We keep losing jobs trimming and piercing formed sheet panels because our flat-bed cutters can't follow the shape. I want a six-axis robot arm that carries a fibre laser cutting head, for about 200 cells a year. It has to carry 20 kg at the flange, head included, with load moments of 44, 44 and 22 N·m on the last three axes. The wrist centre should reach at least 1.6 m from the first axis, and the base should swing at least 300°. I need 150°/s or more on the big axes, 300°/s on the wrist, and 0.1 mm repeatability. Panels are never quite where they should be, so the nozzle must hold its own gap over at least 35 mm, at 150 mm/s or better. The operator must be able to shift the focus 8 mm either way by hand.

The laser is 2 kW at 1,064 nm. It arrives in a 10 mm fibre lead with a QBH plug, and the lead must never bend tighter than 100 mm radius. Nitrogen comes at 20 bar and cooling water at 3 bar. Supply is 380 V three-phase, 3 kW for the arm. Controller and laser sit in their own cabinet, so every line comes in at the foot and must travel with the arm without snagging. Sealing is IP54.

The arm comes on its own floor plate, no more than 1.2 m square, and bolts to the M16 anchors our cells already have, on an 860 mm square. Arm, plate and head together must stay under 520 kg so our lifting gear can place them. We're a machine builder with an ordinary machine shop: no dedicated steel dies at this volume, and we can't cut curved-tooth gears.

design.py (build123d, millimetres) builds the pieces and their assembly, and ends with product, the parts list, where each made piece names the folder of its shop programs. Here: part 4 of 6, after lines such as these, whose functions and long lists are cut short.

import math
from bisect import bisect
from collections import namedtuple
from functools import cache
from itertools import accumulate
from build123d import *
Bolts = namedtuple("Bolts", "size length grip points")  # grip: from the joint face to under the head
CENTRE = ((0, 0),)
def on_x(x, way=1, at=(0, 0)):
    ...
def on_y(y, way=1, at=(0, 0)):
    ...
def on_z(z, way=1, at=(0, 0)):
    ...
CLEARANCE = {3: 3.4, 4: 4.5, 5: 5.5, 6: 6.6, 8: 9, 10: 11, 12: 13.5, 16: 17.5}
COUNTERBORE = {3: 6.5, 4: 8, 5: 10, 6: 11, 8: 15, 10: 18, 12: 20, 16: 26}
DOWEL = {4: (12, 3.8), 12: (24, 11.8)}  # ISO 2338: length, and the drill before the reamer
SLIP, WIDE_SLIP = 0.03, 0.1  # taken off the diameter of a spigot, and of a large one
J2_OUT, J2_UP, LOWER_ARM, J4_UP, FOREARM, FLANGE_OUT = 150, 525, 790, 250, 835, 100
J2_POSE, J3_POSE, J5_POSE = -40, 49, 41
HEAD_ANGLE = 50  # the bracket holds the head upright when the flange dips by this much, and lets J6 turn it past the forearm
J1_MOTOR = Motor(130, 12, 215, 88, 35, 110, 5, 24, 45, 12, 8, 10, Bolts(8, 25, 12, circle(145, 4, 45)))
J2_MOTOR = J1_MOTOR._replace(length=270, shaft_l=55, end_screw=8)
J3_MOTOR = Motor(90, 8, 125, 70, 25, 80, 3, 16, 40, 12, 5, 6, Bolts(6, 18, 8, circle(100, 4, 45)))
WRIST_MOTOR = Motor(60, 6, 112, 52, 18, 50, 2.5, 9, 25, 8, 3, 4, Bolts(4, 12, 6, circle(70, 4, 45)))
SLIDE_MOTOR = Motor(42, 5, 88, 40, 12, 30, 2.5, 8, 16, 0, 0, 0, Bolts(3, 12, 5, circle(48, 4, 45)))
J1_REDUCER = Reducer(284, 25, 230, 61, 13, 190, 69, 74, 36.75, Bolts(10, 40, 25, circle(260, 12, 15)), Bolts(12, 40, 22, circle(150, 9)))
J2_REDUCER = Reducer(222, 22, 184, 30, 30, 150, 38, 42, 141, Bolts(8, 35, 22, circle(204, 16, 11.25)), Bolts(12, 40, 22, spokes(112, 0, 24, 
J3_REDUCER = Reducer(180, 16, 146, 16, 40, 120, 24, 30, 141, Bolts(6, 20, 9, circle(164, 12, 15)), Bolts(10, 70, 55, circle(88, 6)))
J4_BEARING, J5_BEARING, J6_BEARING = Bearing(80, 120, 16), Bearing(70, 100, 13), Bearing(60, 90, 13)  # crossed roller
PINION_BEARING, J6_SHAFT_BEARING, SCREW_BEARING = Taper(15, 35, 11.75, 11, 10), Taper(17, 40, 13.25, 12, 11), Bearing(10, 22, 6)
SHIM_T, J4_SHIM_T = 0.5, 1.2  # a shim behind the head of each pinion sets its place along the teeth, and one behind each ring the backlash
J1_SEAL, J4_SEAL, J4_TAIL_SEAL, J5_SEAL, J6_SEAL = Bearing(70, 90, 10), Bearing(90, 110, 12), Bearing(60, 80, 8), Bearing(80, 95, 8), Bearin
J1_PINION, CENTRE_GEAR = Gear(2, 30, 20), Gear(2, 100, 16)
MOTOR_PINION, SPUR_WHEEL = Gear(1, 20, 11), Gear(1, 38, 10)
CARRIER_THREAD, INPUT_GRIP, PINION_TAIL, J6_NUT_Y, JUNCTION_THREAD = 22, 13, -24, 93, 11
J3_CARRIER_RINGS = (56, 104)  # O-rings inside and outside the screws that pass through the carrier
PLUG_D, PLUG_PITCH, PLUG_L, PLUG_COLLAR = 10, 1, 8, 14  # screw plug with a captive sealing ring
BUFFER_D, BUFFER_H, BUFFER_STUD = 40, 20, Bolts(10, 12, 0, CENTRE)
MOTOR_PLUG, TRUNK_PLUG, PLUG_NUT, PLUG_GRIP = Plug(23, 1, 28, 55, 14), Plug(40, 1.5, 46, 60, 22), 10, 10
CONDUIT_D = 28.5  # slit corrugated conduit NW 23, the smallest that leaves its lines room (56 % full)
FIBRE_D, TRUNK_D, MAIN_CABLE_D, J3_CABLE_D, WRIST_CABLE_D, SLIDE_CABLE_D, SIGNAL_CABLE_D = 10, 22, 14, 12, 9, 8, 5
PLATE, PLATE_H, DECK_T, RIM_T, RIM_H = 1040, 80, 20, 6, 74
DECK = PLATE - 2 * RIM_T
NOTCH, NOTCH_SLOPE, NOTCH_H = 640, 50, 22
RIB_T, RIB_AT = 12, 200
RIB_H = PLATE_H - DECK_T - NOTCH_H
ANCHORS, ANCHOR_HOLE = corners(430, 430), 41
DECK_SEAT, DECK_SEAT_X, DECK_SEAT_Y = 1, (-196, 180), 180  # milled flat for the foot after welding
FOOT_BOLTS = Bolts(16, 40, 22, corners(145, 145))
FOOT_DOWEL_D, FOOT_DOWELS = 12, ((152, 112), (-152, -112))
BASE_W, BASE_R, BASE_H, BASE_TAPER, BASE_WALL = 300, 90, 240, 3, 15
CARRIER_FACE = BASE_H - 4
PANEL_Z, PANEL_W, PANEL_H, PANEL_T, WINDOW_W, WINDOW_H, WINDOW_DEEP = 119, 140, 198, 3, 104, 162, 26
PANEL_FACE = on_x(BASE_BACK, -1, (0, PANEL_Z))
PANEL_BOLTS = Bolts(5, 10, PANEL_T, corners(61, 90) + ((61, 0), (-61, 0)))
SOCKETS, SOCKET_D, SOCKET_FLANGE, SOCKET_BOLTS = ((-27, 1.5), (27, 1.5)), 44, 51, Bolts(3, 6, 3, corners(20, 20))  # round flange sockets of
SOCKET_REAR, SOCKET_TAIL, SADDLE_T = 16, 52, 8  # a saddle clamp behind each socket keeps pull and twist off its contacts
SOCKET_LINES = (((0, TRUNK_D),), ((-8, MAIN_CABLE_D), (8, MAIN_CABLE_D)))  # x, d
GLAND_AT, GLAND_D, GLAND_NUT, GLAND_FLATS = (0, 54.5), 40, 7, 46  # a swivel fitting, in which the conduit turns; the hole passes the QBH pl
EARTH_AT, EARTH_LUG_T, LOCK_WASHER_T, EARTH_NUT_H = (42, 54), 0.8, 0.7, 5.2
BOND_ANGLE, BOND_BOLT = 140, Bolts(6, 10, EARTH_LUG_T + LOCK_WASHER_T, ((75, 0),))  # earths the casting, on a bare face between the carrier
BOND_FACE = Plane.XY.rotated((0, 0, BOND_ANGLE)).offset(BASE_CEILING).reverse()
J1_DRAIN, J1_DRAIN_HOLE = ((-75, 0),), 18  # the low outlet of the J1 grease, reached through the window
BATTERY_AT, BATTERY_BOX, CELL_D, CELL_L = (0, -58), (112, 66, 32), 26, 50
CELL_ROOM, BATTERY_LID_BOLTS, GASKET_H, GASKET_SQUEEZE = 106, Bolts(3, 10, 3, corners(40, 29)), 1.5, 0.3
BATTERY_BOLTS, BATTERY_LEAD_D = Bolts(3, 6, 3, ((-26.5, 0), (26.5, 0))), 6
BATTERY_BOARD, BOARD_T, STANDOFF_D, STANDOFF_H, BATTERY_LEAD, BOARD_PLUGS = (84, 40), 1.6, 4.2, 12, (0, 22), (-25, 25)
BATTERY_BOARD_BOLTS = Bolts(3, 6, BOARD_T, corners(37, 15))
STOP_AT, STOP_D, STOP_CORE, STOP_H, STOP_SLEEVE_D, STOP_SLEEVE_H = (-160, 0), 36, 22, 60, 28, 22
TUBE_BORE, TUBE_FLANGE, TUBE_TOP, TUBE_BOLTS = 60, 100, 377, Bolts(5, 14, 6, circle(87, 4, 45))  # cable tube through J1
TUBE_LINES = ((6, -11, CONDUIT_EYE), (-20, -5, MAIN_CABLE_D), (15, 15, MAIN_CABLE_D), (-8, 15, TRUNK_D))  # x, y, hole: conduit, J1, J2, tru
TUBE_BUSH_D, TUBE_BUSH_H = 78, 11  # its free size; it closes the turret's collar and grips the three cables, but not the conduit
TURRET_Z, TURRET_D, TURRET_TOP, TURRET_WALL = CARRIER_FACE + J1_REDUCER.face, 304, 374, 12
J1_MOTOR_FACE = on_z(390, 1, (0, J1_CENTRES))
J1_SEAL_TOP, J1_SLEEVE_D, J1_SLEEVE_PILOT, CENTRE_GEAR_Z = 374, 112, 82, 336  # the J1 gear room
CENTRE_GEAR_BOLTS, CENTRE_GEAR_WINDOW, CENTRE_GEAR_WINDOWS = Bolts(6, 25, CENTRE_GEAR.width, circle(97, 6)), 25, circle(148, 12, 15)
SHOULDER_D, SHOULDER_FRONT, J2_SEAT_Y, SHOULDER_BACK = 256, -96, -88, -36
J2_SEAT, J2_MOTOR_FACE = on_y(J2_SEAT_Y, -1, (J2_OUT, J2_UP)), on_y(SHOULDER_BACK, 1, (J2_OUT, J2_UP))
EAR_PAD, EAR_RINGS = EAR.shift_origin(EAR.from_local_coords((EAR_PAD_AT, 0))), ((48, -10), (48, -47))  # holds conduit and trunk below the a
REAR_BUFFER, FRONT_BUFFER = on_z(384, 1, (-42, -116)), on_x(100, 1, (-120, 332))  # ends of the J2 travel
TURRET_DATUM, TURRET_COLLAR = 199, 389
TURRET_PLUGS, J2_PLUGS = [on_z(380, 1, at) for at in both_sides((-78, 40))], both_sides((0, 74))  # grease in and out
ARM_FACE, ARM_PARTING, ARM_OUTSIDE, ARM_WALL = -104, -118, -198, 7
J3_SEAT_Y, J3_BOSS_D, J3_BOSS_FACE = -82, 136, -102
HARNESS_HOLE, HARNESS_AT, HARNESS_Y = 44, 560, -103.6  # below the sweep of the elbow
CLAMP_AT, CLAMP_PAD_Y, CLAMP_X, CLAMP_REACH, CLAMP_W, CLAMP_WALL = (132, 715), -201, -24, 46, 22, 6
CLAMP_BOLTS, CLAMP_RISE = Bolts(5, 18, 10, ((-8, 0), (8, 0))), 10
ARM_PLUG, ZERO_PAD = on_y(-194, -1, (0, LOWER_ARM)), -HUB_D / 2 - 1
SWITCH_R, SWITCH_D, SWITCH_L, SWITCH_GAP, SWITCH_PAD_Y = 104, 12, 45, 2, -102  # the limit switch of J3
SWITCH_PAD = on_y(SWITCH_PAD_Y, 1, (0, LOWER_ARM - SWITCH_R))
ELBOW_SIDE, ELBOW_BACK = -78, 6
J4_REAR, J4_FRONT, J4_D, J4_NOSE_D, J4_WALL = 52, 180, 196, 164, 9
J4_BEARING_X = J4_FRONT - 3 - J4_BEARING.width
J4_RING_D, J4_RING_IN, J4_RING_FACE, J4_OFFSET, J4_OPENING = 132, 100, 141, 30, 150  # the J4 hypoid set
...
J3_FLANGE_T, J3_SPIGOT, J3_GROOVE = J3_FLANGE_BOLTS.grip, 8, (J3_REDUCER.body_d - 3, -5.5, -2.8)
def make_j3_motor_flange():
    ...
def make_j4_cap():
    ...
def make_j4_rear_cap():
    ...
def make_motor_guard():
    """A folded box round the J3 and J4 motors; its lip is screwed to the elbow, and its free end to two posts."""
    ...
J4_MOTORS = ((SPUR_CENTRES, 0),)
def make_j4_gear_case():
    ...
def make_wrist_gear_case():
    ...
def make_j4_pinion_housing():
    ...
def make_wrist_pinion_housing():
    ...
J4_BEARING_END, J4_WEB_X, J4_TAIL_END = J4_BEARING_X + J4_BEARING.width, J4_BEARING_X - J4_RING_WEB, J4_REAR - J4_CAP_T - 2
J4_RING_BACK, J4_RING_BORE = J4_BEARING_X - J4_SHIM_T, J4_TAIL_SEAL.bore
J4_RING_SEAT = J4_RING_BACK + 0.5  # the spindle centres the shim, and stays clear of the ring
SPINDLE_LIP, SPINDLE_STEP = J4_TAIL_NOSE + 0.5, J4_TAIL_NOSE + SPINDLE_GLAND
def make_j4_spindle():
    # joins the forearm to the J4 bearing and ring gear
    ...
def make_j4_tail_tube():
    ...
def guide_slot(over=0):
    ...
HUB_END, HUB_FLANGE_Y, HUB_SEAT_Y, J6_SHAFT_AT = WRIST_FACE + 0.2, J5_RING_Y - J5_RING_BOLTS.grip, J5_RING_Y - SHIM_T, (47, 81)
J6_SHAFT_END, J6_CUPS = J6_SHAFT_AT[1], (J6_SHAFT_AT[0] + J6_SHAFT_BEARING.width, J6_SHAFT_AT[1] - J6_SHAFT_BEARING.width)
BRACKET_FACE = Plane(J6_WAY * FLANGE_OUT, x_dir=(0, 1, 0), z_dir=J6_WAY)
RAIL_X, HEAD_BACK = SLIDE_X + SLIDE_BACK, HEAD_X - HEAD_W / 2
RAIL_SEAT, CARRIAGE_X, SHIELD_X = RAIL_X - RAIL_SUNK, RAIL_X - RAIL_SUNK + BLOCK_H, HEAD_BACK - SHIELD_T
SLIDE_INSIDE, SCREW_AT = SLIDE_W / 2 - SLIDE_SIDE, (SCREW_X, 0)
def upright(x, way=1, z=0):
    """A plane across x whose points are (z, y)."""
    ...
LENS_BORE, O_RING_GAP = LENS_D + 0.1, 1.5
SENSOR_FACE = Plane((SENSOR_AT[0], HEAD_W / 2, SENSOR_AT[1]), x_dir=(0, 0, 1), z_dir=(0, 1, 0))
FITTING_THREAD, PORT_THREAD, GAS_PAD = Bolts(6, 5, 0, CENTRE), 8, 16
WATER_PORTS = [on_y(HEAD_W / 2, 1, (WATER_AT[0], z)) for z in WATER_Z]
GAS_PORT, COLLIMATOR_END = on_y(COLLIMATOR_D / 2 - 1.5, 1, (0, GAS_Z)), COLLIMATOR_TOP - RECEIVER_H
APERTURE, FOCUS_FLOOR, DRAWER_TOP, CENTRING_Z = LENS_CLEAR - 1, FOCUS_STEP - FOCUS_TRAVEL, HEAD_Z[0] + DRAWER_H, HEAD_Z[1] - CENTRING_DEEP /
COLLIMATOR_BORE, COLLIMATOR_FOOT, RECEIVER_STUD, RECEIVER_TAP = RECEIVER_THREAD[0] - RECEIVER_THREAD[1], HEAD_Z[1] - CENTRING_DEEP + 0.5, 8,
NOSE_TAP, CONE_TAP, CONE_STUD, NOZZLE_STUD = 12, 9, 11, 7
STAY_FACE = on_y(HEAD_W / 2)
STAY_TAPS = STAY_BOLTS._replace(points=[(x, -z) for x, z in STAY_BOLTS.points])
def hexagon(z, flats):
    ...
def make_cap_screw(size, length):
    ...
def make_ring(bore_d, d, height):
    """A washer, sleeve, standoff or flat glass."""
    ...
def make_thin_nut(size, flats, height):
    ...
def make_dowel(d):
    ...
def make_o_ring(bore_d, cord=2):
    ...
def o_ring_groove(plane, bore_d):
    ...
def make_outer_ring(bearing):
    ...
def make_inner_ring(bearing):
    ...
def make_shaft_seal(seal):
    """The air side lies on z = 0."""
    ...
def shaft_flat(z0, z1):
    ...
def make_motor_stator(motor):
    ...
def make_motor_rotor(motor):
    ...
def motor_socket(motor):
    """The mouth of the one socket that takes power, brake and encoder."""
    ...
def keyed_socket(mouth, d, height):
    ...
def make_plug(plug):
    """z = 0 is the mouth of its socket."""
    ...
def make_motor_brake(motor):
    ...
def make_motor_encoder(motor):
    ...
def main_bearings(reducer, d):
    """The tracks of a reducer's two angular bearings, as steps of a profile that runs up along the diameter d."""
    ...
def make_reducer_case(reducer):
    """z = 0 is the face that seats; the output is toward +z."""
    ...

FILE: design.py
@cache
def make_reducer_carrier(reducer):
    back, d, bolts = 2 - reducer.pilot_h, reducer.carrier_d - WIDE_SLIP, reducer.carrier_bolts
    with BuildPart() as carrier:
        rounds(on_z(0), [(0, back), (d, back), *main_bearings(reducer, d), (d, reducer.face, 0.8), (0, reducer.face)])
        if reducer is J3_REDUCER:
            clear(on_z(reducer.face, -1), bolts, reducer.face - back)
            for ring in J3_CARRIER_RINGS:
                o_ring_groove(on_z(reducer.face), ring)
        else:
            bore(on_z(reducer.face), bolts.size, CARRIER_THREAD, bolts.points)
        if reducer is J1_REDUCER:
            rounds(on_z(0), [(0, back), *sleeve_wall(0.2), (reducer.bore, 16), (reducer.bore, reducer.face), (0, reducer.face)], mode=Mode.SUBTRACT)
            bore(on_z(reducer.face), TUBE_BOLTS.size, 12, TUBE_BOLTS.points)
            bore(on_z(reducer.face), PLUG_D, reducer.face - back, J1_DRAIN)
        else:
            bore(on_z(back, -1), reducer.bore, reducer.face - back - 8)
    return carrier.part


def sleeve_wall(play):
    d = J1_SLEEVE_D + play
    return [(d, 2 - J1_REDUCER.pilot_h), (d, -2), (d + 8, 2), (d, 6), (d, 15 + 5 * play)]


def make_j1_input_sleeve():
    top = TURRET_Z - CENTRE_GEAR_Z
    with BuildPart() as sleeve:
        rounds(on_z(0), [(J1_REDUCER.bore, top - 6), (J1_SLEEVE_PILOT - SLIP, top - 6, 0.5), (J1_SLEEVE_PILOT - SLIP, top), (J1_SLEEVE_D, top), *sleeve_wall(0)[1:], (J1_REDUCER.bore, 15)])
        bore(on_z(top, -1), CENTRE_GEAR_BOLTS.size, 14, CENTRE_GEAR_BOLTS.points)
    return sleeve.part


def make_input_gear(reducer, motor, length):
    """The pinion that comes with a cycloidal reducer, in the motor's frame."""
    seat = motor.shaft_l + INPUT_GRIP
    with BuildPart() as gear:
        rounds(on_z(0), [(motor.shaft, motor.shoulder), (reducer.bore - 1, motor.shoulder), (reducer.bore - 1, length, 1.5), (COUNTERBORE[motor.end_screw], length), (COUNTERBORE[motor.end_screw], seat),
                         (CLEARANCE[motor.end_screw], seat), (CLEARANCE[motor.end_screw], motor.shaft_l + 1), (motor.shaft, motor.shaft_l + 1)])
        keyway(motor.shaft, motor.key, motor.shoulder, motor.shaft_l + 1)
    return gear.part


def make_hypoid_pinion(housing, reach, ring_d, ring_in, lift=HYPOID_LIFT):
    """reach: from the gear case's joint face to the ring's axis. Head and ring are drawn at their pitch surfaces"""
    offset = J4_OFFSET if ring_d == J4_RING_D else WRIST_OFFSET
    near, far = (round(reach - math.sqrt(d**2 / 4 - offset**2)) for d in (ring_d, ring_in))
    shaft, seat, head = PINION_BEARING.bore, housing + SHIM_T, 2 * lift - 0.2
    neck = min(shaft, 2 * lift - 2)
    with BuildPart() as pinion:
        rounds(on_z(0), [(0, PINION_TAIL), (WHEEL_BORE, PINION_TAIL, 0.6), (WHEEL_BORE, 0.5), (shaft, 0.5, 0.3), (shaft, seat), (shaft + 4, seat), (shaft + 4, seat + 2.5), (neck, seat + 4),
                         (neck, near - 1), (head, near), (head - 1, far - 1, 1), (0, far - 1)])
        fitted_key(WHEEL_BORE, WHEEL_KEY, 1.5 - WHEEL_TOP, -1.5)
    return pinion.part


def make_j4_ring():
    with BuildPart() as ring:
        rounds(on_z(0), [(J4_RING_BORE, J4_WEB_X), (J4_RING_IN, J4_WEB_X), (J4_RING_IN, J4_RING_FACE, 1), (J4_RING_D, J4_RING_FACE, 1), (J4_RING_D, J4_WEB_X + 2.5), (104, J4_WEB_X + 2.5),
                         (104, J4_RING_BACK - 1), (94, J4_RING_BACK - 1), (94, J4_RING_BACK), (J4_RING_BORE, J4_RING_BACK)])
        bore(on_z(J4_BEARING_X), CLEARANCE[J4_RING_BOLTS.size], J4_RING_WEB, J4_RING_BOLTS.points)
    return ring.part


def make_j5_ring():
    with BuildPart() as ring:
        rounds(on_z(J5_RING_Y), [(J5_RING_IN, 0), (J5_RING_D, 0), (J5_RING_D, RING_T, 1), (J5_RING_IN, RING_T, 1)])
        bore(on_z(J5_RING_Y, -1), J5_RING_BOLTS.size, 5.5, J5_RING_BOLTS.points)
    return ring.part


def make_j6_ring():
    back, face = J6_SHAFT_END + SHIM_T, PINION_Y - J6_LIFT
    with BuildPart() as ring:
        rounds(on_z(0), [(0, back), (26, back), (26, J5_RING_Y + 1), (J6_RING_D, J5_RING_Y + 1), (J6_RING_D, face, 1), (J6_RING_IN, face, 1), (J6_RING_IN, J6_NUT_Y), (0, J6_NUT_Y)])
        extrude(spline(J6_SPLINE, J6_SHAFT_END, 0.06), J6_SPLINE.width, mode=Mode.SUBTRACT)
    return ring.part


def make_bevel_pinion():
    """The J6 drive shaft, with the pinion cut on it."""
    seat, end = J6_SHAFT_AT[0] - SHIM_T, J6_SHAFT_END - 0.5
    with BuildPart() as shaft:
        rounds(on_z(0), [(0, 34), (34, 34), (42, 42), (42, 44), (25, 45), (25, seat), (J6_SHAFT_BEARING.bore, seat), (J6_SHAFT_BEARING.bore, end, 0.3), (J6_SHAFT_THREAD, end),
                         (J6_SHAFT_THREAD, J6_NUT_Y + 8.5, 0.6), (0, J6_NUT_Y + 8.5)])
        extrude(spline(J6_SPLINE, end), J6_SPLINE.width - 1)
    return shaft.part


def make_bevel_wheel():
    with BuildPart() as wheel:
        rounds(on_z(0), [(J6_BEARING.bore, J6_WHEEL_X), (68, J6_WHEEL_X), (68, 17.5), (84, 21.5), (84, 27), (72, 31), (72, J6_BEARING_X), (J6_BEARING.bore, J6_BEARING_X)])
        for way in J6_KEY_WAYS:
            keyway(J6_BEARING.bore, J6_KEY, J6_WHEEL_X, J6_BEARING_X, way)
    return wheel.part


def make_parallel_key():
    with BuildPart() as key:
        with BuildSketch():
            SlotOverall(J6_KEY_L, J6_KEY, rotation=90)
        extrude(amount=J6_KEY)
    return key.part


@cache
def make_grease_plug():
    with BuildPart() as plug:
        rounds(on_z(0), [(0, -PLUG_L), (PLUG_D, -PLUG_L, 0.6), (PLUG_D, 0), (PLUG_COLLAR, 0), (PLUG_COLLAR, 3, 0.5), (0, 3)])
        extrude(hexagon(3, 5), -5, mode=Mode.SUBTRACT)
    return plug.part


@cache
def make_buffer():
    with BuildPart() as buffer:
        rounds(on_z(0), [(0, -BUFFER_STUD.length), (BUFFER_STUD.size, -BUFFER_STUD.length, 0.6), (BUFFER_STUD.size, 0), (BUFFER_D, 0), (BUFFER_D, BUFFER_H, 3), (0, BUFFER_H)])
    return buffer.part


def make_exit_bush():
    with BuildPart() as bush:
        rounds(on_z(0), [(GUIDE_D + 0.1, -16), (GUIDE_D + 6, -16, 1), (GUIDE_D + 6, 4, 1.5), (PASSAGE - 2, 4, 1.5), (PASSAGE - 2, 0), (GUIDE_D + 0.1, 0)])
    return bush.part


@cache
def make_lead_bush():
    with BuildPart() as bush:
        rounds(on_z(0), [(SENSOR_LEAD_D, -SENSOR_LID), (SENSOR_BUSH_D + 0.4, -SENSOR_LID, 0.4), (SENSOR_BUSH_D + 0.4, 0), (9, 0), (9, 2, 0.6), (SENSOR_LEAD_D, 2)])
    return bush.part


def make_panel_socket(lines):
    """The screws of its saddle clamp are not drawn"""
    with BuildPart() as socket:
        extrude(oblong(on_z(0), -SOCKET_FLANGE / 2, SOCKET_FLANGE / 2, -SOCKET_FLANGE / 2, SOCKET_FLANGE / 2, 4), SOCKET_BOLTS.grip)
        rounds(on_z(0), [(0, -SOCKET_REAR), (SOCKET_D, -SOCKET_REAR), (SOCKET_D, 22, 1), (SOCKET_D - 5, 22), (SOCKET_D - 5, 8), (0, 8)])
        extrude(oblong(on_z(8), SOCKET_D / 2 - 4.5, SOCKET_D / 2 - 2, -1.5, 1.5), 14)  # key
        clear(on_z(0), SOCKET_BOLTS)
        for side in (1, -1):
            extrude(oblong(on_z(-SOCKET_TAIL), side * 16.5, side * 19.5, -4, 4), SOCKET_TAIL - SOCKET_REAR)
        boss(on_z(-SOCKET_TAIL), SOCKET_D - 3, SADDLE_T)
        for x, d in lines:
            bore(on_z(SADDLE_T - SOCKET_TAIL), d, SADDLE_T, [(x, 0)])
    return socket.part


def make_gland():
    with BuildPart() as gland:
        extrude(hexagon(0, GLAND_FLATS), 8)
        rounds(on_z(0), [(CONDUIT_D, -12), (GLAND_D, -12), (GLAND_D, 8), (GLAND_FLATS - 1, 8), (GLAND_FLATS - 1, 38, 5), (CONDUIT_D, 38)])
        bore(on_z(8), CONDUIT_D, 8)
    return gland.part


def make_earth_lug():
    with BuildPart() as lug:
        extrude(oblong(on_z(0), -6, 6, -6, 13, 5.9), EARTH_LUG_T)
        boss(on_z(0), 7, 14, [(0, 9.5)])
        bore(on_z(EARTH_LUG_T), 6.4, EARTH_LUG_T)
    return lug.part


def make_tube_bush():
    with BuildPart() as bush:
        rounds(on_z(0), [(0, 0), (TUBE_BUSH_D, 0, 2), (TUBE_BUSH_D, TUBE_BUSH_H), (0, TUBE_BUSH_H)])
        for x, y, d in TUBE_LINES:
            bore(on_z(TUBE_BUSH_H), d, TUBE_BUSH_H, [(x, y)])
    return bush.part


def make_harness_grommet():
    lip, neck = HARNESS_HOLE + 8, HARNESS_HOLE + 0.5
    with BuildPart() as grommet:
        rounds(on_z(0), [(TRUNK_D, -ARM_WALL - 3, 1), (lip, -ARM_WALL - 3, 1), (lip, -ARM_WALL), (neck, -ARM_WALL), (neck, 0), (lip, 0), (lip, 3, 1), (TRUNK_D, 3, 1)])
    return grommet.part


def slot_line(side):
    """Where a motor cable crosses the guide tube's wall, with z along the cable."""
    return Plane((-PASSAGE / 2 - 1, side, SLOT_X), x_dir=(0, 1, 0), z_dir=(-math.sin(math.radians(SLOT_ANGLE)), 0, math.cos(math.radians(SLOT_ANGLE))))


def make_slot_bush():
    with BuildPart() as bush:
        extrude(guide_slot(0.6), GUIDE_D)
        rounds(on_z(0), [(PASSAGE - 2, 0), (GUIDE_D - 0.1, 0), (GUIDE_D - 0.1, GUIDE_END), (PASSAGE - 2, GUIDE_END)], mode=Mode.INTERSECT)
        for side in SLOT_LINES:
            bore(slot_line(side).offset(30), WRIST_CABLE_D, 60)
    return bush.part


def make_trunk_clip():
    half, centre = TRUNK_CLIP_W / 2, (-TRUNK_CLIP_TAB, -TRUNK_D / 2 - TRUNK_CLIP_T)
    with BuildPart() as clip:
        boss(on_x(-half, 1, centre), TRUNK_D + 2 * TRUNK_CLIP_T, TRUNK_CLIP_W)
        extrude(oblong(on_z(0), -half, half, -TRUNK_CLIP_TAB, half), -2 * TRUNK_CLIP_T)
        bore(on_x(half, 1, centre), TRUNK_D, TRUNK_CLIP_W)
        bore(on_z(0), CLEARANCE[TRUNK_CLIP_BOLT.size], 2 * TRUNK_CLIP_T)
    return clip.part


def make_limit_switch():
    """Its sensing face lies on z = 0."""
    with BuildPart() as switch:
        rounds(on_z(0), [(0, -SWITCH_L), (SWITCH_D, -SWITCH_L, 0.6), (SWITCH_D, 0, 0.6), (0, 0)])
    return switch.part


def make_guard_post():
    with BuildPart() as post:
        extrude(hexagon(0, GUARD_POST_FLATS), GUARD_POST_L)
        boss(on_z(0, -1), GUARD_POSTS.size, GUARD_POSTS.length)
        bore(on_z(GUARD_POST_L), GUARD_POSTS.size, 14)
    return post.part


def make_battery_box():
    width, height, deep = BATTERY_BOX
    with BuildPart() as box:
        extrude(oblong(on_z(0), -width / 2, width / 2, -height / 2, height / 2, 3), deep - 3)
        extrude(oblong(on_z(BATTERY_BOLTS.grip), -CELL_ROOM / 2, CELL_ROOM / 2, -CELL_L / 2, CELL_L / 2), deep, mode=Mode.SUBTRACT)
        extrude(gasket_face(0.15), GASKET_H - GASKET_SQUEEZE, mode=Mode.SUBTRACT)
        clear(on_z(0), BATTERY_BOLTS)
        bore(on_z(BATTERY_BOLTS.grip), BATTERY_LEAD_D - 2, BATTERY_BOLTS.grip, [BATTERY_LEAD])
        bore(on_z(deep - 3), BATTERY_LID_BOLTS.size, 9, BATTERY_LID_BOLTS.points)
    return box.part


def make_battery_lid():
    width, height, _ = BATTERY_BOX
    with BuildPart() as lid:
        extrude(oblong(on_z(0), -width / 2, width / 2, -height / 2, height / 2, 3), BATTERY_LID_BOLTS.grip)
        clear(on_z(0), BATTERY_LID_BOLTS)
        extrude(gasket_face(0.15), GASKET_H - GASKET_SQUEEZE, mode=Mode.SUBTRACT)
    return lid.part


def gasket_face(play):
    x, y = CELL_ROOM / 2, CELL_L / 2
    return oblong(on_z(0), -x - 1.8 - play, x + 1.8 + play, -y - 1.8 - play, y + 1.8 + play, 1.5) - oblong(on_z(0), play - x - 0.4, x + 0.4 - play, play - y - 0.4, y + 0.4 - play)


def make_battery_gasket():
    with BuildPart() as gasket:
        extrude(gasket_face(0), GASKET_H)
    return gasket.part


def make_cell():
    with BuildPart() as cell:
        rounds(on_z(-CELL_L / 2), [(0, 0), (CELL_D, 0, 0.6), (CELL_D, CELL_L - 1.5, 0.6), (7, CELL_L - 1.5), (7, CELL_L), (0, CELL_L)])
    return cell.part


def make_junction_block():
    length, deep, height = JUNCTION
    with BuildPart() as block:
        extrude(oblong(on_z(-deep), -length / 2, length / 2, -height / 2, height / 2, 3), deep)
        bore(on_z(0), JUNCTION_BOLTS.size, JUNCTION_THREAD, JUNCTION_BOLTS.points)
        keyed_socket(JUNCTION_SOCKET, TRUNK_PLUG.thread, 12)
        for face, d in JUNCTION_OUTLETS:
            bore(face, d, OUTLET_DEEP)
    return block.part


def rail_section(x, play):
    side = [(RAIL_W / 2 + play, -play), (RAIL_W / 2 + play, 4.5), (RAIL_W / 2 - 1.2 + play, 5.8), (RAIL_W / 2 - 1.2 + play, 6.8), (RAIL_W / 2 + play, 8), (RAIL_W / 2 + play, RAIL_H + play)]
    return outline(on_x(x), side + [(-y, z) for y, z in side[::-1]])


def make_rail():
    with BuildPart() as rail:
        extrude(rail_section(-RAIL_L / 2, 0), RAIL_L)
        clear(on_z(0), RAIL_BOLTS, RAIL_H)
    return rail.part


def make_rail_block():
    with BuildPart() as block:
        extrude(oblong(on_z(3.4), -BLOCK_L / 2, BLOCK_L / 2, -BLOCK_W / 2, BLOCK_W / 2, 1), BLOCK_H - 3.4)
        extrude(rail_section(-BLOCK_L / 2, 0.1), BLOCK_L, mode=Mode.SUBTRACT)
        bore(on_z(BLOCK_H), BLOCK_BOLTS.size, 4.5, BLOCK_BOLTS.points)
    return block.part


def make_ball_screw():
    with BuildPart() as screw:
        rounds(on_z(0), [(0, SCREW_END), (SCREW_D, SCREW_END, 1), (SCREW_D, TOP_BLOCK_Z), (SCREW_BEARING.bore, TOP_BLOCK_Z), (SCREW_BEARING.bore, COUPLING_Z - 0.5, 0.4), (SLIDE_MOTOR.shaft, COUPLING_Z - 0.5),
                         (SLIDE_MOTOR.shaft, COUPLING_Z + 7.5, 0.4), (0, COUPLING_Z + 7.5)])
        shaft_flat(COUPLING_Z + 1, COUPLING_Z + 7.5)
    return screw.part


def make_coupling():
    with BuildPart() as coupling:
        add(make_ring(SLIDE_MOTOR.shaft, COUPLING_D, COUPLING_L))
        for z in COUPLING_SCREWS:
            bore(on_x(COUPLING_D / 2, 1, (0, z)), 3, COUPLING_D / 2)
    return coupling.part


def make_ball_nut():
    with BuildPart() as nut:
        rounds(on_z(0), [(SCREW_D, -NUT_L), (NUT_D - SLIP, -NUT_L, 0.5), (NUT_D - SLIP, 0), (40, 0), (40, NUT_FLANGE), (SCREW_D, NUT_FLANGE)])
        extrude(oblong(on_z(-NUT_L), -15, 15, -25, 25), NUT_L + NUT_FLANGE, mode=Mode.INTERSECT)
        clear(on_z(0), NUT_BOLTS)
    return nut.part


@cache
def make_lens(bulge):
    """Plano-convex, with the flat side on z = 0."""
    with BuildPart() as lens:
        with BuildSketch(Plane.XZ):
            with BuildLine():
                Polyline((0, LENS_RIM + bulge), (0, 0), (LENS_D / 2, 0), (LENS_D / 2, LENS_RIM), (LENS_CLEAR / 2, LENS_RIM))
                TangentArc((0, LENS_RIM + bulge), (LENS_CLEAR / 2, LENS_RIM), tangent=(1, 0))
            make_face()
        revolve(axis=Axis.Z)
    return lens.part


def make_fibre_plug():
    """The fibre ends 17 behind its tip. Its bayonet pins and interlock contacts are not drawn"""
    with BuildPart() as plug:
        rounds(on_z(0), [(0, 2 - QBH_IN), (QBH_D - SLIP, 2 - QBH_IN, 1), (QBH_D - SLIP, 0), (28, 0), (28, 10, 1), (22, 10), (FIBRE_D + 2, 22), (0, 22)])
        for x in QBH_PORTS:
            boss(on_y(8, 1, (x, 5)), WATER_TUBE + 3, 12)
            bore(on_y(20, 1, (x, 5)), WATER_TUBE, 8)
    return plug.part


def make_receiver():
    with BuildPart() as receiver:
        rounds(on_z(0), [(QBH_D - 2, -RECEIVER_H - RECEIVER_STUD), (RECEIVER_THREAD[0], -RECEIVER_H - RECEIVER_STUD, 1), (RECEIVER_THREAD[0], -RECEIVER_H), (COLLIMATOR_D, -RECEIVER_H, 0.5), (COLLIMATOR_D, 0, 2),
                         (QBH_D, 0, 0.5), (QBH_D, -QBH_IN), (QBH_D - 2, -QBH_IN)])
        groove(COLLIMATOR_D - 2, -13, -12)  # under the locking collar
    return receiver.part


def make_retainer():
    with BuildPart() as ring:
        add(make_ring(APERTURE, RETAINER_THREAD[0], RETAINER_H))
        extrude(oblong(on_z(RETAINER_H), -LENS_D / 2 + 0.5, LENS_D / 2 - 0.5, -0.6, 0.6), -1, mode=Mode.SUBTRACT)
    return ring.part


@cache
def make_plunger():
    with BuildPart() as plunger:
        rounds(on_z(0), [(0, 0), (1.2, 0), (2.4, 0.8), (CENTRING_SCREW, 0.8, 0.4), (CENTRING_SCREW, 9.8), (0, 9.8)])
        extrude(oblong(on_z(9.8), -2, 2, -0.3, 0.3), -1, mode=Mode.SUBTRACT)
    return plunger.part


@cache
def make_thumb_screw():
    with BuildPart() as screw:
        rounds(on_z(0), [(0, -DRAWER_BOLTS.length), (DRAWER_BOLTS.size, -DRAWER_BOLTS.length, 0.4), (DRAWER_BOLTS.size, 0), (12, 0, 0.3), (12, 2.5, 0.3), (0, 2.5)])
    return screw.part


CONTACT_RING_Z, INSERT_D = CONE_END - CONTACT_SUNK, 10


@cache
def make_nozzle_contact():
    """The brass in the holder: the nozzle's nut, a wire, and a ring that the pin meets however the thread comes to lie."""
    inner, outer = 2 * CONTACT_R - 2.4, 2 * CONTACT_R + 2.4
    start, end = Vector(INSERT_D / 2 - 0.3, 0, HOLDER_END + CONE_TAP - 1), Vector(CONTACT_R, 0, CONTACT_RING_Z - 0.7)
    with BuildPart() as contact:
        rounds(on_z(HOLDER_END), [(NOZZLE_THREAD[0], 0), (INSERT_D, 0), (INSERT_D, CONE_TAP), (NOZZLE_THREAD[0], CONE_TAP)])
        boss(Plane(start, z_dir=end - start), 0.8, (end - start).length)
        rounds(on_z(CONTACT_RING_Z), [(inner, -1), (outer, -1), (outer, 0), (inner, 0)])
    return contact.part


def make_nozzle_holder():
    """The ring lies sunk in a groove, clear of the cone."""
    inner, outer, top = 2 * CONTACT_R - 3, 2 * CONTACT_R + 3, CONE_END + NOZZLE_STUD
    with BuildPart() as holder:
        rounds(on_z(0), [(INSERT_D, HOLDER_END), (13, HOLDER_END), (CONE_END_D, CONE_END), (outer, CONE_END), (outer, CONTACT_RING_Z), (inner, CONTACT_RING_Z), (inner, CONE_END), (HOLDER_THREAD[0], CONE_END),
                         (HOLDER_THREAD[0], top, 0.6), (7.5, top), (7, HOLDER_END + CONE_TAP), (INSERT_D, HOLDER_END + CONE_TAP)])
        add(make_nozzle_contact(), mode=Mode.SUBTRACT)
    return holder.part


def make_contact_pin():
    """Drawn as fitted, with its plunger pressed back by 1."""
    with BuildPart() as pin:
        rounds(on_z(0), [(0, -CONTACT_SUNK), (1, -CONTACT_SUNK, 0.2), (1, 0.5), (CONTACT_PIN_D, 0.5), (CONTACT_PIN_D, CONTACT_L + 2), (0, CONTACT_L + 2)])
    return pin.part


def make_cone_socket():
    with BuildPart() as socket:
        extrude(hexagon(0, 8), 2.5)
        rounds(on_z(0), [(0, -COAX_STUD), (COAX_THREAD[0], -COAX_STUD, 0.4), (COAX_THREAD[0], 2.5), (5, 2.5), (5, 9, 0.3), (0, 9)])
        bore(on_z(9), SENSOR_LEAD_D, 4)
    return socket.part


def make_glass_seal():
    """A C that opens toward the gas, which spreads its lips; the spring in it is not drawn"""
    bore_d, d, high = GLASS_SEAL
    with BuildPart() as seal:
        rounds(on_z(0), [(bore_d, 0), (d, 0, 0.5), (d, high, 0.3), (bore_d, high), (bore_d, high - 0.8), (d - 3, high - 0.8), (d - 3, 0.8), (bore_d, 0.8)])
    return seal.part


def make_end_sleeve():
    """Ribs lie in the conduit's last corrugations, a hole in the end grips each line, and two collars bear on the jaws."""
    (collar, thick), half = SLEEVE_COLLAR, CLAMP_W / 2
    end, floor = half + thick, SLEEVE_FLOOR
    ribs = [p for z in (floor - 3, floor - 8, floor - 13) for p in ((CONDUIT_D, z), (CONDUIT_D - 3, z), (CONDUIT_D - 3, z - 1.5), (CONDUIT_D, z - 1.5))]
    with BuildPart() as sleeve:
        rounds(on_z(0), [(CONDUIT_D, -end), (collar, -end), (collar, -half), (SLEEVE_D, -half), (SLEEVE_D, half), (collar, half), (collar, end), (0, end), (0, floor), (CONDUIT_D, floor), *ribs])
        for y, z, d in SLEEVE_LINES:
            bore(on_z(end), d, SLEEVE_END, [(y, z)])
    return sleeve.part


def make_sensor_socket():
    with BuildPart() as socket:
        extrude(hexagon(0, 12), 3)
        rounds(on_z(0), [(0, -6), (SENSOR_SOCKET[0], -6, 0.5), (SENSOR_SOCKET[0], 3), (8, 3), (8, 11, 0.5), (0, 11)])
        bore(on_z(11), 6.5, 6)
    return socket.part


def make_insulator():
    with BuildPart() as insulator:
        rounds(on_z(0), [(CONE_THREAD[0], -INSULATOR_H), (CONE_D + 2, -INSULATOR_H, 0.6), (CONE_D + 2, 0, 0.6), (NOSE_THREAD[0], 0), (NOSE_THREAD[0], 9, 0.8), (14, 9), (14, 7), (CONE_THREAD[0], 7)])
    return insulator.part


@cache
def make_fitting(tube):
    with BuildPart() as fitting:
        extrude(hexagon(0, 12), 4)
        rounds(on_z(0), [(0, -FITTING_THREAD.length), (FITTING_THREAD.size, -FITTING_THREAD.length), (FITTING_THREAD.size, 4), (11.8, 4), (11.8, 19, 1), (0, 19)])
        rounds(on_z(0), [(0, -FITTING_THREAD.length), (3, -FITTING_THREAD.length), (3, 3), (tube, 3), (tube, 19), (0, 19)], mode=Mode.SUBTRACT)
    return fitting.part


# ---------------------------------------------------------------- where things stand

FLIP = Rot(180, 0, 0)
BASE = Pos(0, 0, PLATE_H - DECK_SEAT)
ARM = BASE * Pos(J2_OUT, 0, J2_UP) * Rot(0, J2_POSE, 0)
ELBOW = ARM * Pos(0, 0, LOWER_ARM) * Rot(0, J3_POSE, 0)
FORE = ELBOW * Pos(0, 0, J4_UP)
WRIST = FORE * Pos(FOREARM, 0, 0) * Rot(0, J5_POSE, 0)
TOOL = WRIST * Rot(0, -HEAD_ANGLE, 0)

HEAD = TOOL * Pos(HEAD_X, 0, 0)


def at(frame, plane, z=0):
    return frame * plane.location * Pos(0, 0, z)


def up(z):
    return Pos(0, 0, z)


PANEL = at(BASE, PANEL_FACE)
BATTERY = at(PANEL, on_z(PANEL_T, 1, BATTERY_AT))
BATTERY_BOARD_AT = BATTERY * up(-STANDOFF_H) * FLIP
J1_GEARS, J2_GEARS, J3_GEARS = at(BASE, on_z(TURRET_Z, -1)), at(BASE, J2_SEAT), at(ELBOW, on_y(J3_SEAT_Y, -1))
J2_OUTPUT, J3_OUTPUT = at(ARM, on_y(J2_SEAT_Y, -1)), at(ARM, on_y(J3_SEAT_Y, -1, (0, LOWER_ARM)))
J3_MOUNT = at(ELBOW, on_y(ELBOW_BACK))
J4_LINE, J5_LINE, J6_LINE = at(FORE, on_x(0)), at(WRIST, on_y(0, -1)), at(WRIST, on_x(0))
J4_CAP_AT, J4_REAR_AT, J5_CAP_AT, J6_CAP_AT = J4_LINE * up(J4_FRONT), at(FORE, on_x(J4_REAR, -1)), at(FORE, on_y(-J5_CAP_SEAT, 1, J5_AT)), J6_LINE * up(WRIST_FRONT)
J4_DRIVE, TWIN = at(ELBOW, J4_DRIVE_SEAT.reverse(), -HOUSING_FLANGE), at(FORE, on_x(TWIN_X, 1, (-PINION_Y, 0)))
PINIONS = [J4_DRIVE, *(TWIN * Pos(*p) for p in TWIN_PINIONS)]  # J4, J5, J6
HOUSING_L = (J4_HOUSING_L, TWIN_L, TWIN_L)
WRIST_MOTORS = [J4_DRIVE * Pos(*J4_MOTORS[0], -CASE_H), *(TWIN * Pos(*p, -CASE_H) for p in TWIN_MOTORS)]
MESH_WAYS = (0, TWIN_SPLAY, -TWIN_SPLAY)  # a tooth of the wheel points at a gap of the motor's pinion
WHEELS = [place * Rot(0, 0, way) for place, way in zip(PINIONS, MESH_WAYS)]
WRIST_ROTORS = [place * Rot(0, 0, way + 180 / MOTOR_PINION.teeth) for place, way in zip(WRIST_MOTORS, MESH_WAYS)]
J1_DRIVE = at(BASE, J1_MOTOR_FACE) * FLIP * Rot(0, 0, 90)
J1_ROTOR = J1_DRIVE * Rot(0, 0, 180 / J1_PINION.teeth)
J2_DRIVE, J3_DRIVE = at(BASE, J2_MOTOR_FACE) * FLIP * Rot(0, 0, 180), J3_MOUNT * up(J3_FLANGE_T) * FLIP
SCREW_LINE = TOOL * Pos(*SCREW_AT)
SLIDE_DRIVE, RAIL, BALL_NUT = SCREW_LINE * up(SLIDE_Z[1]) * FLIP * Rot(0, 0, 180), at(TOOL, upright(RAIL_SEAT, 1, RAIL_Z)), SCREW_LINE * up(CARRIAGE_Z[0]) * FLIP
SENSOR, JUNCTION_PLACE = at(HEAD, SENSOR_FACE), at(ELBOW, on_y(GUARD_OUT - GUARD_T, 1, JUNCTION_AT))
END_SLEEVE = at(HEAD, WRIST_CLAMP_AT) * Pos(HEAD_W / 2 - JAW_H, 0)
CLAMP_PADS = [*(at(ARM, pad) for pad in ARM_PADS[:2]), at(BASE, EAR_PAD), at(END_SLEEVE, on_x(JAW_H, -1))]
CLAMPS = [pad * Rot(90, 0, 0) for pad in CLAMP_PADS]  # two on the lower arm, on the turret, on the head's stay
MOTOR_SOCKETS = [at(place, motor_socket(motor)) for place, motor in ((J1_DRIVE, J1_MOTOR), (J2_DRIVE, J2_MOTOR), (J3_DRIVE, J3_MOTOR))]
TRUNK_SOCKET, CONTACT = at(JUNCTION_PLACE, JUNCTION_SOCKET), HEAD * Pos(0, CONTACT_R, CONE_END)
TRUNK_CLIP, SWITCH = at(ELBOW, on_y(GUARD_OUT - GUARD_T, 1, TRUNK_CLIP_HOLE)), at(ARM, SWITCH_PAD, J3_SEAT_Y - SWITCH_GAP - SWITCH_PAD_Y)
PLUGS = [*(at(BASE, pad) for pad in TURRET_PLUGS), *(at(BASE, J2_MOTOR_FACE) * Pos(*p) for p in J2_PLUGS), at(ELBOW, ELBOW_PLUG), J3_MOUNT * Pos(*J3_FLANGE_PLUG, J3_FLANGE_T),
         *(J4_REAR_AT * Pos(*p, J4_CAP_T) for p in J4_PLUGS), at(FORE, COVER_PLUG), at(ARM, ARM_PLUG),
         at(WRIST, WRIST_PLUG), J1_GEARS * Pos(*J1_DRAIN[0], J1_REDUCER.face)]  # two each for J1 to J4, the wrist's inlet, the lower arm's fixture hole, the wrist's outlet, the J1 drain
EARTH, TUBE = PANEL * Pos(*EARTH_AT) * FLIP, BASE * up(CARRIER_FACE)
BOND = at(BASE, BOND_FACE) * Pos(*BOND_BOLT.points[0])
EARTH_LUGS = [EARTH * up(LOCK_WASHER_T), EARTH * up(LOCK_WASHER_T + EARTH_LUG_T) * Rot(0, 0, 180), BOND * up(LOCK_WASHER_T)]
EARTH_STUD = EARTH * FLIP * up(PANEL_T)
FITTINGS = [at(HEAD, port) for port in (*WATER_PORTS, GAS_PORT)]
FACE_RING = O_RING_GAP - 1  # a face seal's cord lies on the floor of its groove


def one(size, length, grip):
    return Bolts(size, length, grip, CENTRE)


# Each set of cap screws: its body, its joint faces (z toward the heads) and its pattern
SCREWS = {
    "Foot screw": ("base", [BASE], FOOT_BOLTS),
    "Panel screw": ("base", [PANEL], PANEL_BOLTS),
    "Socket screw": ("base", [PANEL * Pos(*p, PANEL_T) for p in SOCKETS], SOCKET_BOLTS),
    "Earth screw": ("base", [EARTH * up(-PANEL_T)], one(6, 20, PANEL_T + LOCK_WASHER_T + 2 * EARTH_LUG_T)),
    "Bond screw": ("base", [at(BASE, BOND_FACE)], BOND_BOLT),
    "Battery box screw": ("base", [BATTERY], BATTERY_BOLTS),
    "Battery lid screw": ("base", [BATTERY * up(BATTERY_BOX[2] - 3)], BATTERY_LID_BOLTS),
    "Battery board screw": ("base", [BATTERY_BOARD_AT], BATTERY_BOARD_BOLTS),
    "J1 carrier screw": ("base", [J1_GEARS * up(J1_REDUCER.face)], J1_REDUCER.carrier_bolts),
    "Cable tube screw": ("base", [J1_GEARS * up(J1_REDUCER.face)], TUBE_BOLTS),
    "J1 case screw": ("turret", [J1_GEARS], J1_REDUCER.case_bolts),
    "Centre gear screw": ("centre gear", [BASE * up(CENTRE_GEAR_Z)], CENTRE_GEAR_BOLTS),
    "J1 pinion screw, thread lock": ("J1 rotor", [J1_DRIVE * up(J1_PINION_SEAT)], one(J1_MOTOR.end_screw, 25, 6)),
    "J1 motor screw": ("turret", [J1_DRIVE * FLIP], J1_MOTOR.bolts),
    "J2 motor screw": ("turret", [J2_DRIVE * FLIP], J2_MOTOR.bolts),
    "J2 case screw": ("turret", [J2_GEARS], J2_REDUCER.case_bolts),
    "J2 gear screw": ("J2 rotor", [J2_DRIVE * up(J2_MOTOR.shaft_l)], one(J2_MOTOR.end_screw, 30, INPUT_GRIP)),
    "J2 carrier screw": ("lower arm", [J2_OUTPUT * up(J2_REDUCER.face)], J2_REDUCER.carrier_bolts),
    "Turret clamp screw": ("turret", CLAMP_PADS[2:3], CLAMP_BOLTS),
    "Clamp screw": ("lower arm", CLAMP_PADS[:2], CLAMP_BOLTS),
    "J3 carrier screw": ("lower arm", [J3_OUTPUT * up(J3_REDUCER.face) * FLIP], J3_REDUCER.carrier_bolts),
    "J3 case screw": ("elbow", [J3_GEARS], J3_REDUCER.case_bolts),
    "J3 flange screw": ("elbow", [J3_MOUNT], J3_FLANGE_BOLTS),
    "J3 motor screw": ("elbow", [J3_DRIVE * FLIP], J3_MOTOR.bolts),
    "J3 gear screw": ("J3 rotor", [J3_DRIVE * up(J3_MOTOR.shaft_l)], one(J3_MOTOR.end_screw, 25, INPUT_GRIP)),
    "Guard screw": ("elbow", [at(ELBOW, on_y(ELBOW_BACK, 1, p)) for p in GUARD_BOLTS.points], GUARD_BOLTS._replace(points=CENTRE)),
    "Guard post screw": ("elbow", [J3_MOUNT * up(J3_FLANGE_T + GUARD_POST_L)], GUARD_POST_BOLTS),
    "Junction screw": ("elbow", [JUNCTION_PLACE], JUNCTION_BOLTS),
    "Trunk clip screw": ("elbow", [TRUNK_CLIP], TRUNK_CLIP_BOLT),
    "J4 cap screw": ("elbow", [J4_CAP_AT], J4_CAP_BOLTS),
    "J4 rear cap screw": ("elbow", [J4_REAR_AT], J4_REAR_BOLTS),
    "J4 drive screw": ("elbow", [at(ELBOW, J4_DRIVE_SEAT)], J4_DRIVE_BOLTS),
    "J4 gear case screw": ("elbow", [J4_DRIVE], J4_CASE_BOLTS),
    "J4 motor screw": ("elbow", [WRIST_MOTORS[0] * FLIP], WRIST_MOTOR.bolts),
    **{f"J{k + 4} pinion screw": (f"J{k + 4} rotor", [place * up(PINION_END)], one(WRIST_MOTOR.end_screw, 10, 2.5)) for k, place in enumerate(WRIST_MOTORS)},
    "Spindle screw": ("forearm", [J4_LINE * up(SPINDLE_FACE) * FLIP], SPINDLE_BOLTS),
    "J4 ring screw": ("forearm", [J4_LINE * up(J4_RING_SEAT) * FLIP], J4_RING_BOLTS),
    "J5 cap screw": ("forearm", [J5_CAP_AT], J5_CAP_BOLTS),
    "Wrist drive screw": ("forearm", [at(FORE, TWIN_FACE)], TWIN_BOLTS),
    "Wrist gear case screw": ("forearm", [TWIN], TWIN_CASE_BOLTS),
    "Wrist motor screw": ("forearm", [place * FLIP for place in WRIST_MOTORS[1:]], WRIST_MOTOR.bolts),
    "Cover screw": ("forearm", [at(FORE, COVER_FACE)], COVER_BOLTS),
    "J5 hub screw": ("wrist", [at(WRIST, J5_FACE)], J5_HUB_BOLTS),
    "J6 cap screw": ("wrist", [J6_CAP_AT], J6_CAP_BOLTS),
    "Bracket screw": ("flange", [at(TOOL, BRACKET_FACE)], FLANGE_BOLTS),
    "Slide screw": ("flange", [at(TOOL, upright(SLIDE_X))], SLIDE_BOLTS),
    "Rail screw": ("flange", [RAIL], RAIL_BOLTS),
    "Bearing block screw": ("flange", [at(TOOL, upright(RAIL_X))], TOP_BLOCK_BOLTS),
    "Slide motor screw": ("flange", [SLIDE_DRIVE * FLIP], SLIDE_MOTOR.bolts),
    "Carriage screw": ("head", [RAIL * up(BLOCK_H)], BLOCK_BOLTS),
    "Ball nut screw": ("head", [BALL_NUT], NUT_BOLTS),
    "Head screw": ("head", [at(TOOL, upright(SHIELD_X))], HEAD_BOLTS),
    "Collimator screw": ("head", [HEAD * up(HEAD_Z[1])], OPTIC_BOLTS),
    "Nose screw": ("head", [HEAD * up(HEAD_Z[0]) * FLIP], NOSE_BOLTS),
    "Stay screw": ("head", [at(HEAD, STAY_FACE)], STAY_TAPS),
    "Wrist clamp screw": ("head", CLAMP_PADS[3:], WRIST_CLAMP_BOLTS),
    "Sensor board screw": ("head", [SENSOR * up(SENSOR_LEDGE) * FLIP], SENSOR_BOARD_BOLTS),
    "Sensor box screw": ("head", [SENSOR], SENSOR_BOX_BOLTS),
}

# Each set of dowels: its body, the piece that it is pressed into, the joint face (z out of that piece), its pattern and its diameter
DOWELS = {
    "Foot dowel": ("base", "Deck-1", BASE, FOOT_DOWELS, FOOT_DOWEL_D),
    "J4 case dowel": ("elbow", "J4 pinion housing-1", J4_DRIVE * FLIP, J4_CASE_DOWELS, DOWEL_D),
    "Wrist case dowel": ("forearm", "Wrist pinion housing-1", TWIN * FLIP, TWIN_CASE_DOWELS, DOWEL_D),
    "Wrist drive dowel": ("forearm", "Forearm-1", at(FORE, TWIN_FACE), TWIN_DOWELS, DOWEL_D),
    "J5 hub dowel": ("wrist", "Wrist housing-1", at(WRIST, J5_FACE), J5_DOWEL, DOWEL_D),
    "Flange dowel": ("flange", "Tool flange-1", J6_LINE * up(FLANGE_OUT), FLANGE_DOWELS, DOWEL_D),
    "Slide dowel": ("flange", "Head bracket-1", at(TOOL, upright(SLIDE_X)), SLIDE_DOWELS, DOWEL_D),
    "Bearing block dowel": ("flange", "Slide body-1", at(TOOL, upright(RAIL_X)), TOP_BLOCK_DOWELS, DOWEL_D),
    "Head dowel": ("head", "Carriage-1", at(TOOL, upright(SHIELD_X)), HEAD_DOWELS, DOWEL_D),
    "Nose dowel": ("head", "Head body-1", HEAD * up(HEAD_Z[0]) * FLIP, NOSE_DOWELS, DOWEL_D),
}


def screws(name):
    _, faces, bolts = SCREWS[name]
    return [face * Pos(*p, bolts.grip) * make_cap_screw(bolts.size, bolts.length) for face in faces for p in bolts.points]


def dowels(name):
    _, _, face, points, d = DOWELS[name]
    return [face * Pos(*p, -DOWEL[d][0] / 2) * make_dowel(d) for p in points]


def each(places, piece):
    return [place * piece for place in places]


if __name__ == "__main__":
    rib = Rot(90, 0, 0) * up(-RIB_T / 2)
    pinion_bearings = [place * end for place, length in zip(PINIONS, HOUSING_L) for end in (up(0), up(length) * FLIP)]
    shaft_bearings = [J5_LINE * up(J6_SHAFT_AT[0]), J5_LINE * up(J6_SHAFT_AT[1]) * FLIP]
    assembly = Compound(children=[
        up(PLATE_H - DECK_T) * make_deck(),  # Deck-1
        *each([Rot(0, 0, 90 * k) * on_y(-DECK / 2, -1).location for k in range(4)], make_rim_bar()),  # Rim bar
        *each([up(NOTCH_H + RIB_H / 2) * Rot(0, 0, 90 * k) * Rot(180 * (k % 2 == 0), 0, 0) * Pos(0, RIB_AT, 0) * rib for k in range(4)], make_rib()),  # Rib
        *each([Pos(*p) for p in ANCHORS], make_anchor_post()),  # Anchor post
        *each([Pos(*p, PLATE_H - DECK_T) for p in ANCHORS], make_anchor_plug()),  # Anchor plug
        BASE * make_base(),  # Base-1
        PANEL * make_connector_plate(),  # Connector plate-1
        PANEL * Pos(*SOCKETS[0], PANEL_T) * make_panel_socket(SOCKET_LINES[0]),  # Trunk socket-1
        PANEL * Pos(*SOCKETS[1], PANEL_T) * make_panel_socket(SOCKET_LINES[1]),  # Motor socket-1
        PANEL * Pos(*GLAND_AT, PANEL_T) * make_gland(),  # Conduit gland-1
        PANEL * Pos(*GLAND_AT, -GLAND_NUT) * make_thin_nut(GLAND_D, GLAND_FLATS, GLAND_NUT),  # Gland nut-1
        *each(EARTH_LUGS, make_earth_lug()),  # Earth lug
        *each([EARTH, EARTH_STUD, BOND], make_ring(6.4, 11, LOCK_WASHER_T)),  # Toothed washer
        *each([EARTH_STUD * up(LOCK_WASHER_T + k * EARTH_NUT_H) for k in range(2)], make_thin_nut(6, 10, EARTH_NUT_H)),  # Earth nut
        BATTERY * make_battery_box(),  # Battery box-1
        BATTERY * up(BATTERY_BOX[2] - 3) * make_battery_lid(),  # Battery lid-1
        *each([BATTERY * up(z - GASKET_SQUEEZE) for z in (BATTERY_BOX[2] - 3, 0)], make_battery_gasket()),  # Battery gasket
        *each([BATTERY * Pos((k - 1.5) * CELL_ROOM / 4, 0, BATTERY_BOLTS.grip + CELL_D / 2) * Rot(90 + 180 * k, 0, 0) for k in range(4)], make_cell()),  # Cell
        *each([BATTERY * Pos(*p) * FLIP for p in BATTERY_BOARD_BOLTS.points], make_ring(3, STANDOFF_D, STANDOFF_H)),  # Standoff
        BATTERY_BOARD_AT * make_battery_board(),  # Battery board-1
        BASE * Pos(*STOP_AT, BASE_H) * make_stop_post(),  # Stop post-1
        BASE * Pos(*STOP_AT, BASE_H + STOP_H - STOP_SLEEVE_H) * make_ring(STOP_CORE, STOP_SLEEVE_D, STOP_SLEEVE_H),  # Stop sleeve-1
        TUBE * make_cable_tube(),  # Cable tube-1
        TUBE * up(sum(TUBE_GROOVE[1:]) / 2) * make_o_ring(TUBE_GROOVE[0]),  # Tube O-ring-1
        BASE * up(TURRET_COLLAR - TUBE_BUSH_H) * make_tube_bush(),  # Tube bush-1
        J1_GEARS * make_reducer_case(J1_REDUCER),  # J1 reducer case-1
        J1_GEARS * make_reducer_carrier(J1_REDUCER),  # J1 reducer carrier-1
        J1_GEARS * make_j1_input_sleeve(),  # J1 reducer input-1
        J1_GEARS * up(FACE_RING) * make_o_ring(J1_REDUCER.body_d + 2),  # J1 O-ring-1
        BASE * up(CENTRE_GEAR_Z) * make_centre_gear(),  # Centre gear-1
        BASE * make_turret(),  # Turret-1
        BASE * up(J1_SEAL_TOP) * FLIP * make_shaft_seal(J1_SEAL),  # J1 seal-1
        *each([at(BASE, REAR_BUFFER), at(BASE, FRONT_BUFFER)], make_buffer()),  # J2 buffer
        *each(PLUGS, make_grease_plug()),  # Grease plug
        J1_DRIVE * make_motor_stator(J1_MOTOR),  # J1 motor stator-1
        J1_ROTOR * make_motor_rotor(J1_MOTOR),  # J1 motor rotor-1
        J1_DRIVE * make_motor_brake(J1_MOTOR),  # J1 motor brake-1
        J1_DRIVE * make_motor_encoder(J1_MOTOR),  # J1 motor encoder-1
        J1_ROTOR * make_j1_pinion(),  # J1 pinion-1
        J1_DRIVE * up(J1_PINION_SEAT) * make_ring(10.5, 30, 6),  # J1 pinion washer-1
        *each([J1_DRIVE * up(-FACE_RING), J2_DRIVE * up(-FACE_RING)], make_o_ring(J1_MOTOR.pilot + 2)),  # Motor O-ring
        J2_DRIVE * make_motor_stator(J2_MOTOR),  # J2 motor stator-1
        J2_DRIVE * make_motor_rotor(J2_MOTOR),  # J2 motor rotor-1
        J2_DRIVE * make_motor_brake(J2_MOTOR),  # J2 motor brake-1
        J2_DRIVE * make_motor_encoder(J2_MOTOR),  # J2 motor encoder-1
        J2_DRIVE * make_input_gear(J2_REDUCER, J2_MOTOR, 80),  # J2 reducer input gear-1
        J2_GEARS * make_reducer_case(J2_REDUCER),  # J2 reducer case-1
        J2_OUTPUT * make_reducer_carrier(J2_REDUCER),  # J2 reducer carrier-1
        J2_GEARS * up(FACE_RING) * make_o_ring(J2_REDUCER.body_d + 2),  # J2 O-ring-1
        ARM * make_lower_arm(),  # Lower arm-1
        *each(CLAMPS[:2], make_conduit_clamp()),  # Conduit clamp
        CLAMPS[2] * make_turret_clamp(),  # Turret clamp-1
        SWITCH * make_limit_switch(),  # J3 limit switch-1
        at(ARM, SWITCH_PAD) * make_thin_nut(SWITCH_D, 17, 4),  # Switch nut-1
        at(ARM, on_y(HARNESS_Y, 1, (0, HARNESS_AT))) * make_harness_grommet(),  # Harness grommet-1
        J3_GEARS * make_reducer_case(J3_REDUCER),  # J3 reducer case-1
        J3_OUTPUT * make_reducer_carrier(J3_REDUCER),  # J3 reducer carrier-1
        J3_GEARS * up(FACE_RING) * make_o_ring(J3_REDUCER.body_d + 2),  # J3 O-ring-1
        J3_OUTPUT * up(J3_REDUCER.face - FACE_RING) * make_o_ring(J3_CARRIER_RINGS[0]),  # J3 inner O-ring-1
        J3_OUTPUT * up(J3_REDUCER.face - FACE_RING) * make_o_ring(J3_CARRIER_RINGS[1]),  # J3 outer O-ring-1
        ELBOW * make_elbow(),  # Elbow-1
        J3_MOUNT * make_j3_motor_flange(),  # J3 motor flange-1
        J3_MOUNT * up(sum(J3_GROOVE[1:]) / 2) * make_o_ring(J3_GROOVE[0]),  # J3 flange O-ring-1
        J3_DRIVE * make_motor_stator(J3_MOTOR),  # J3 motor stator-1
        J3_DRIVE * make_motor_rotor(J3_MOTOR),  # J3 motor rotor-1
        J3_DRIVE * make_motor_brake(J3_MOTOR),  # J3 motor brake-1
        J3_DRIVE * make_motor_encoder(J3_MOTOR),  # J3 motor encoder-1
        J3_DRIVE * make_input_gear(J3_REDUCER, J3_MOTOR, 100),  # J3 reducer input gear-1
        J3_DRIVE * up(-FACE_RING) * make_o_ring(J3_MOTOR.pilot + 2),  # J3 motor O-ring-1
        *each([J3_MOUNT * Pos(*p, J3_FLANGE_T) for p in GUARD_POSTS.points], make_guard_post()),  # Guard post
        ELBOW * make_motor_guard(),  # Motor guard-1
        JUNCTION_PLACE * make_junction_block(),  # Junction block-1
        TRUNK_SOCKET * make_plug(TRUNK_PLUG),  # Trunk plug-1
        *each(MOTOR_SOCKETS, make_plug(MOTOR_PLUG)),  # Motor plug
        TRUNK_CLIP * make_trunk_clip(),  # Trunk clip-1
        TRUNK_CLIP * up(-2 * TRUNK_CLIP_T) * FLIP * make_thin_nut(TRUNK_CLIP_BOLT.size, 8, 4.7),  # Trunk clip nut-1
        J4_LINE * up(J4_BEARING_X) * make_outer_ring(J4_BEARING),  # J4 bearing outer ring-1
        J4_LINE * up(J4_BEARING_X) * make_inner_ring(J4_BEARING),  # J4 bearing inner ring-1
        J4_CAP_AT * make_j4_cap(),  # J4 cap-1
        J4_CAP_AT * up(J4_CAP_T) * FLIP * make_shaft_seal(J4_SEAL),  # J4 seal-1
        J4_REAR_AT * make_j4_rear_cap(),  # J4 rear cap-1
        J4_REAR_AT * up(J4_CAP_T) * FLIP * make_shaft_seal(J4_TAIL_SEAL),  # J4 tail seal-1
        J4_LINE * make_j4_spindle(),  # J4 spindle-1
        J4_LINE * up(SPINDLE_STEP - SPINDLE_GLAND / 2) * make_o_ring(SPINDLE_O_RING, SPINDLE_CORD),  # J4 spindle O-ring-1
        J4_LINE * make_j4_tail_tube(),  # J4 tail tube-1
        J4_LINE * make_j4_ring(),  # J4 hypoid ring-1
        J4_LINE * up(J4_RING_BACK) * make_ring(J4_BEARING.bore, 100, J4_SHIM_T),  # J4 ring shim-1
        J4_DRIVE * make_j4_pinion_housing(),  # J4 pinion housing-1
        J4_DRIVE * make_j4_gear_case(),  # J4 gear case-1
        TWIN * make_wrist_pinion_housing(),  # Wrist pinion housing-1
        TWIN * make_wrist_gear_case(),  # Wrist gear case-1

        WHEELS[0] * make_hypoid_pinion(J4_HOUSING_L, J4_UP - J4_DRIVE_FACE + HOUSING_FLANGE, J4_RING_D, J4_RING_IN),  # J4 hypoid pinion-1
        WHEELS[1] * make_hypoid_pinion(TWIN_L, FOREARM - TWIN_X, J5_RING_D, J5_RING_IN),  # J5 hypoid pinion-1
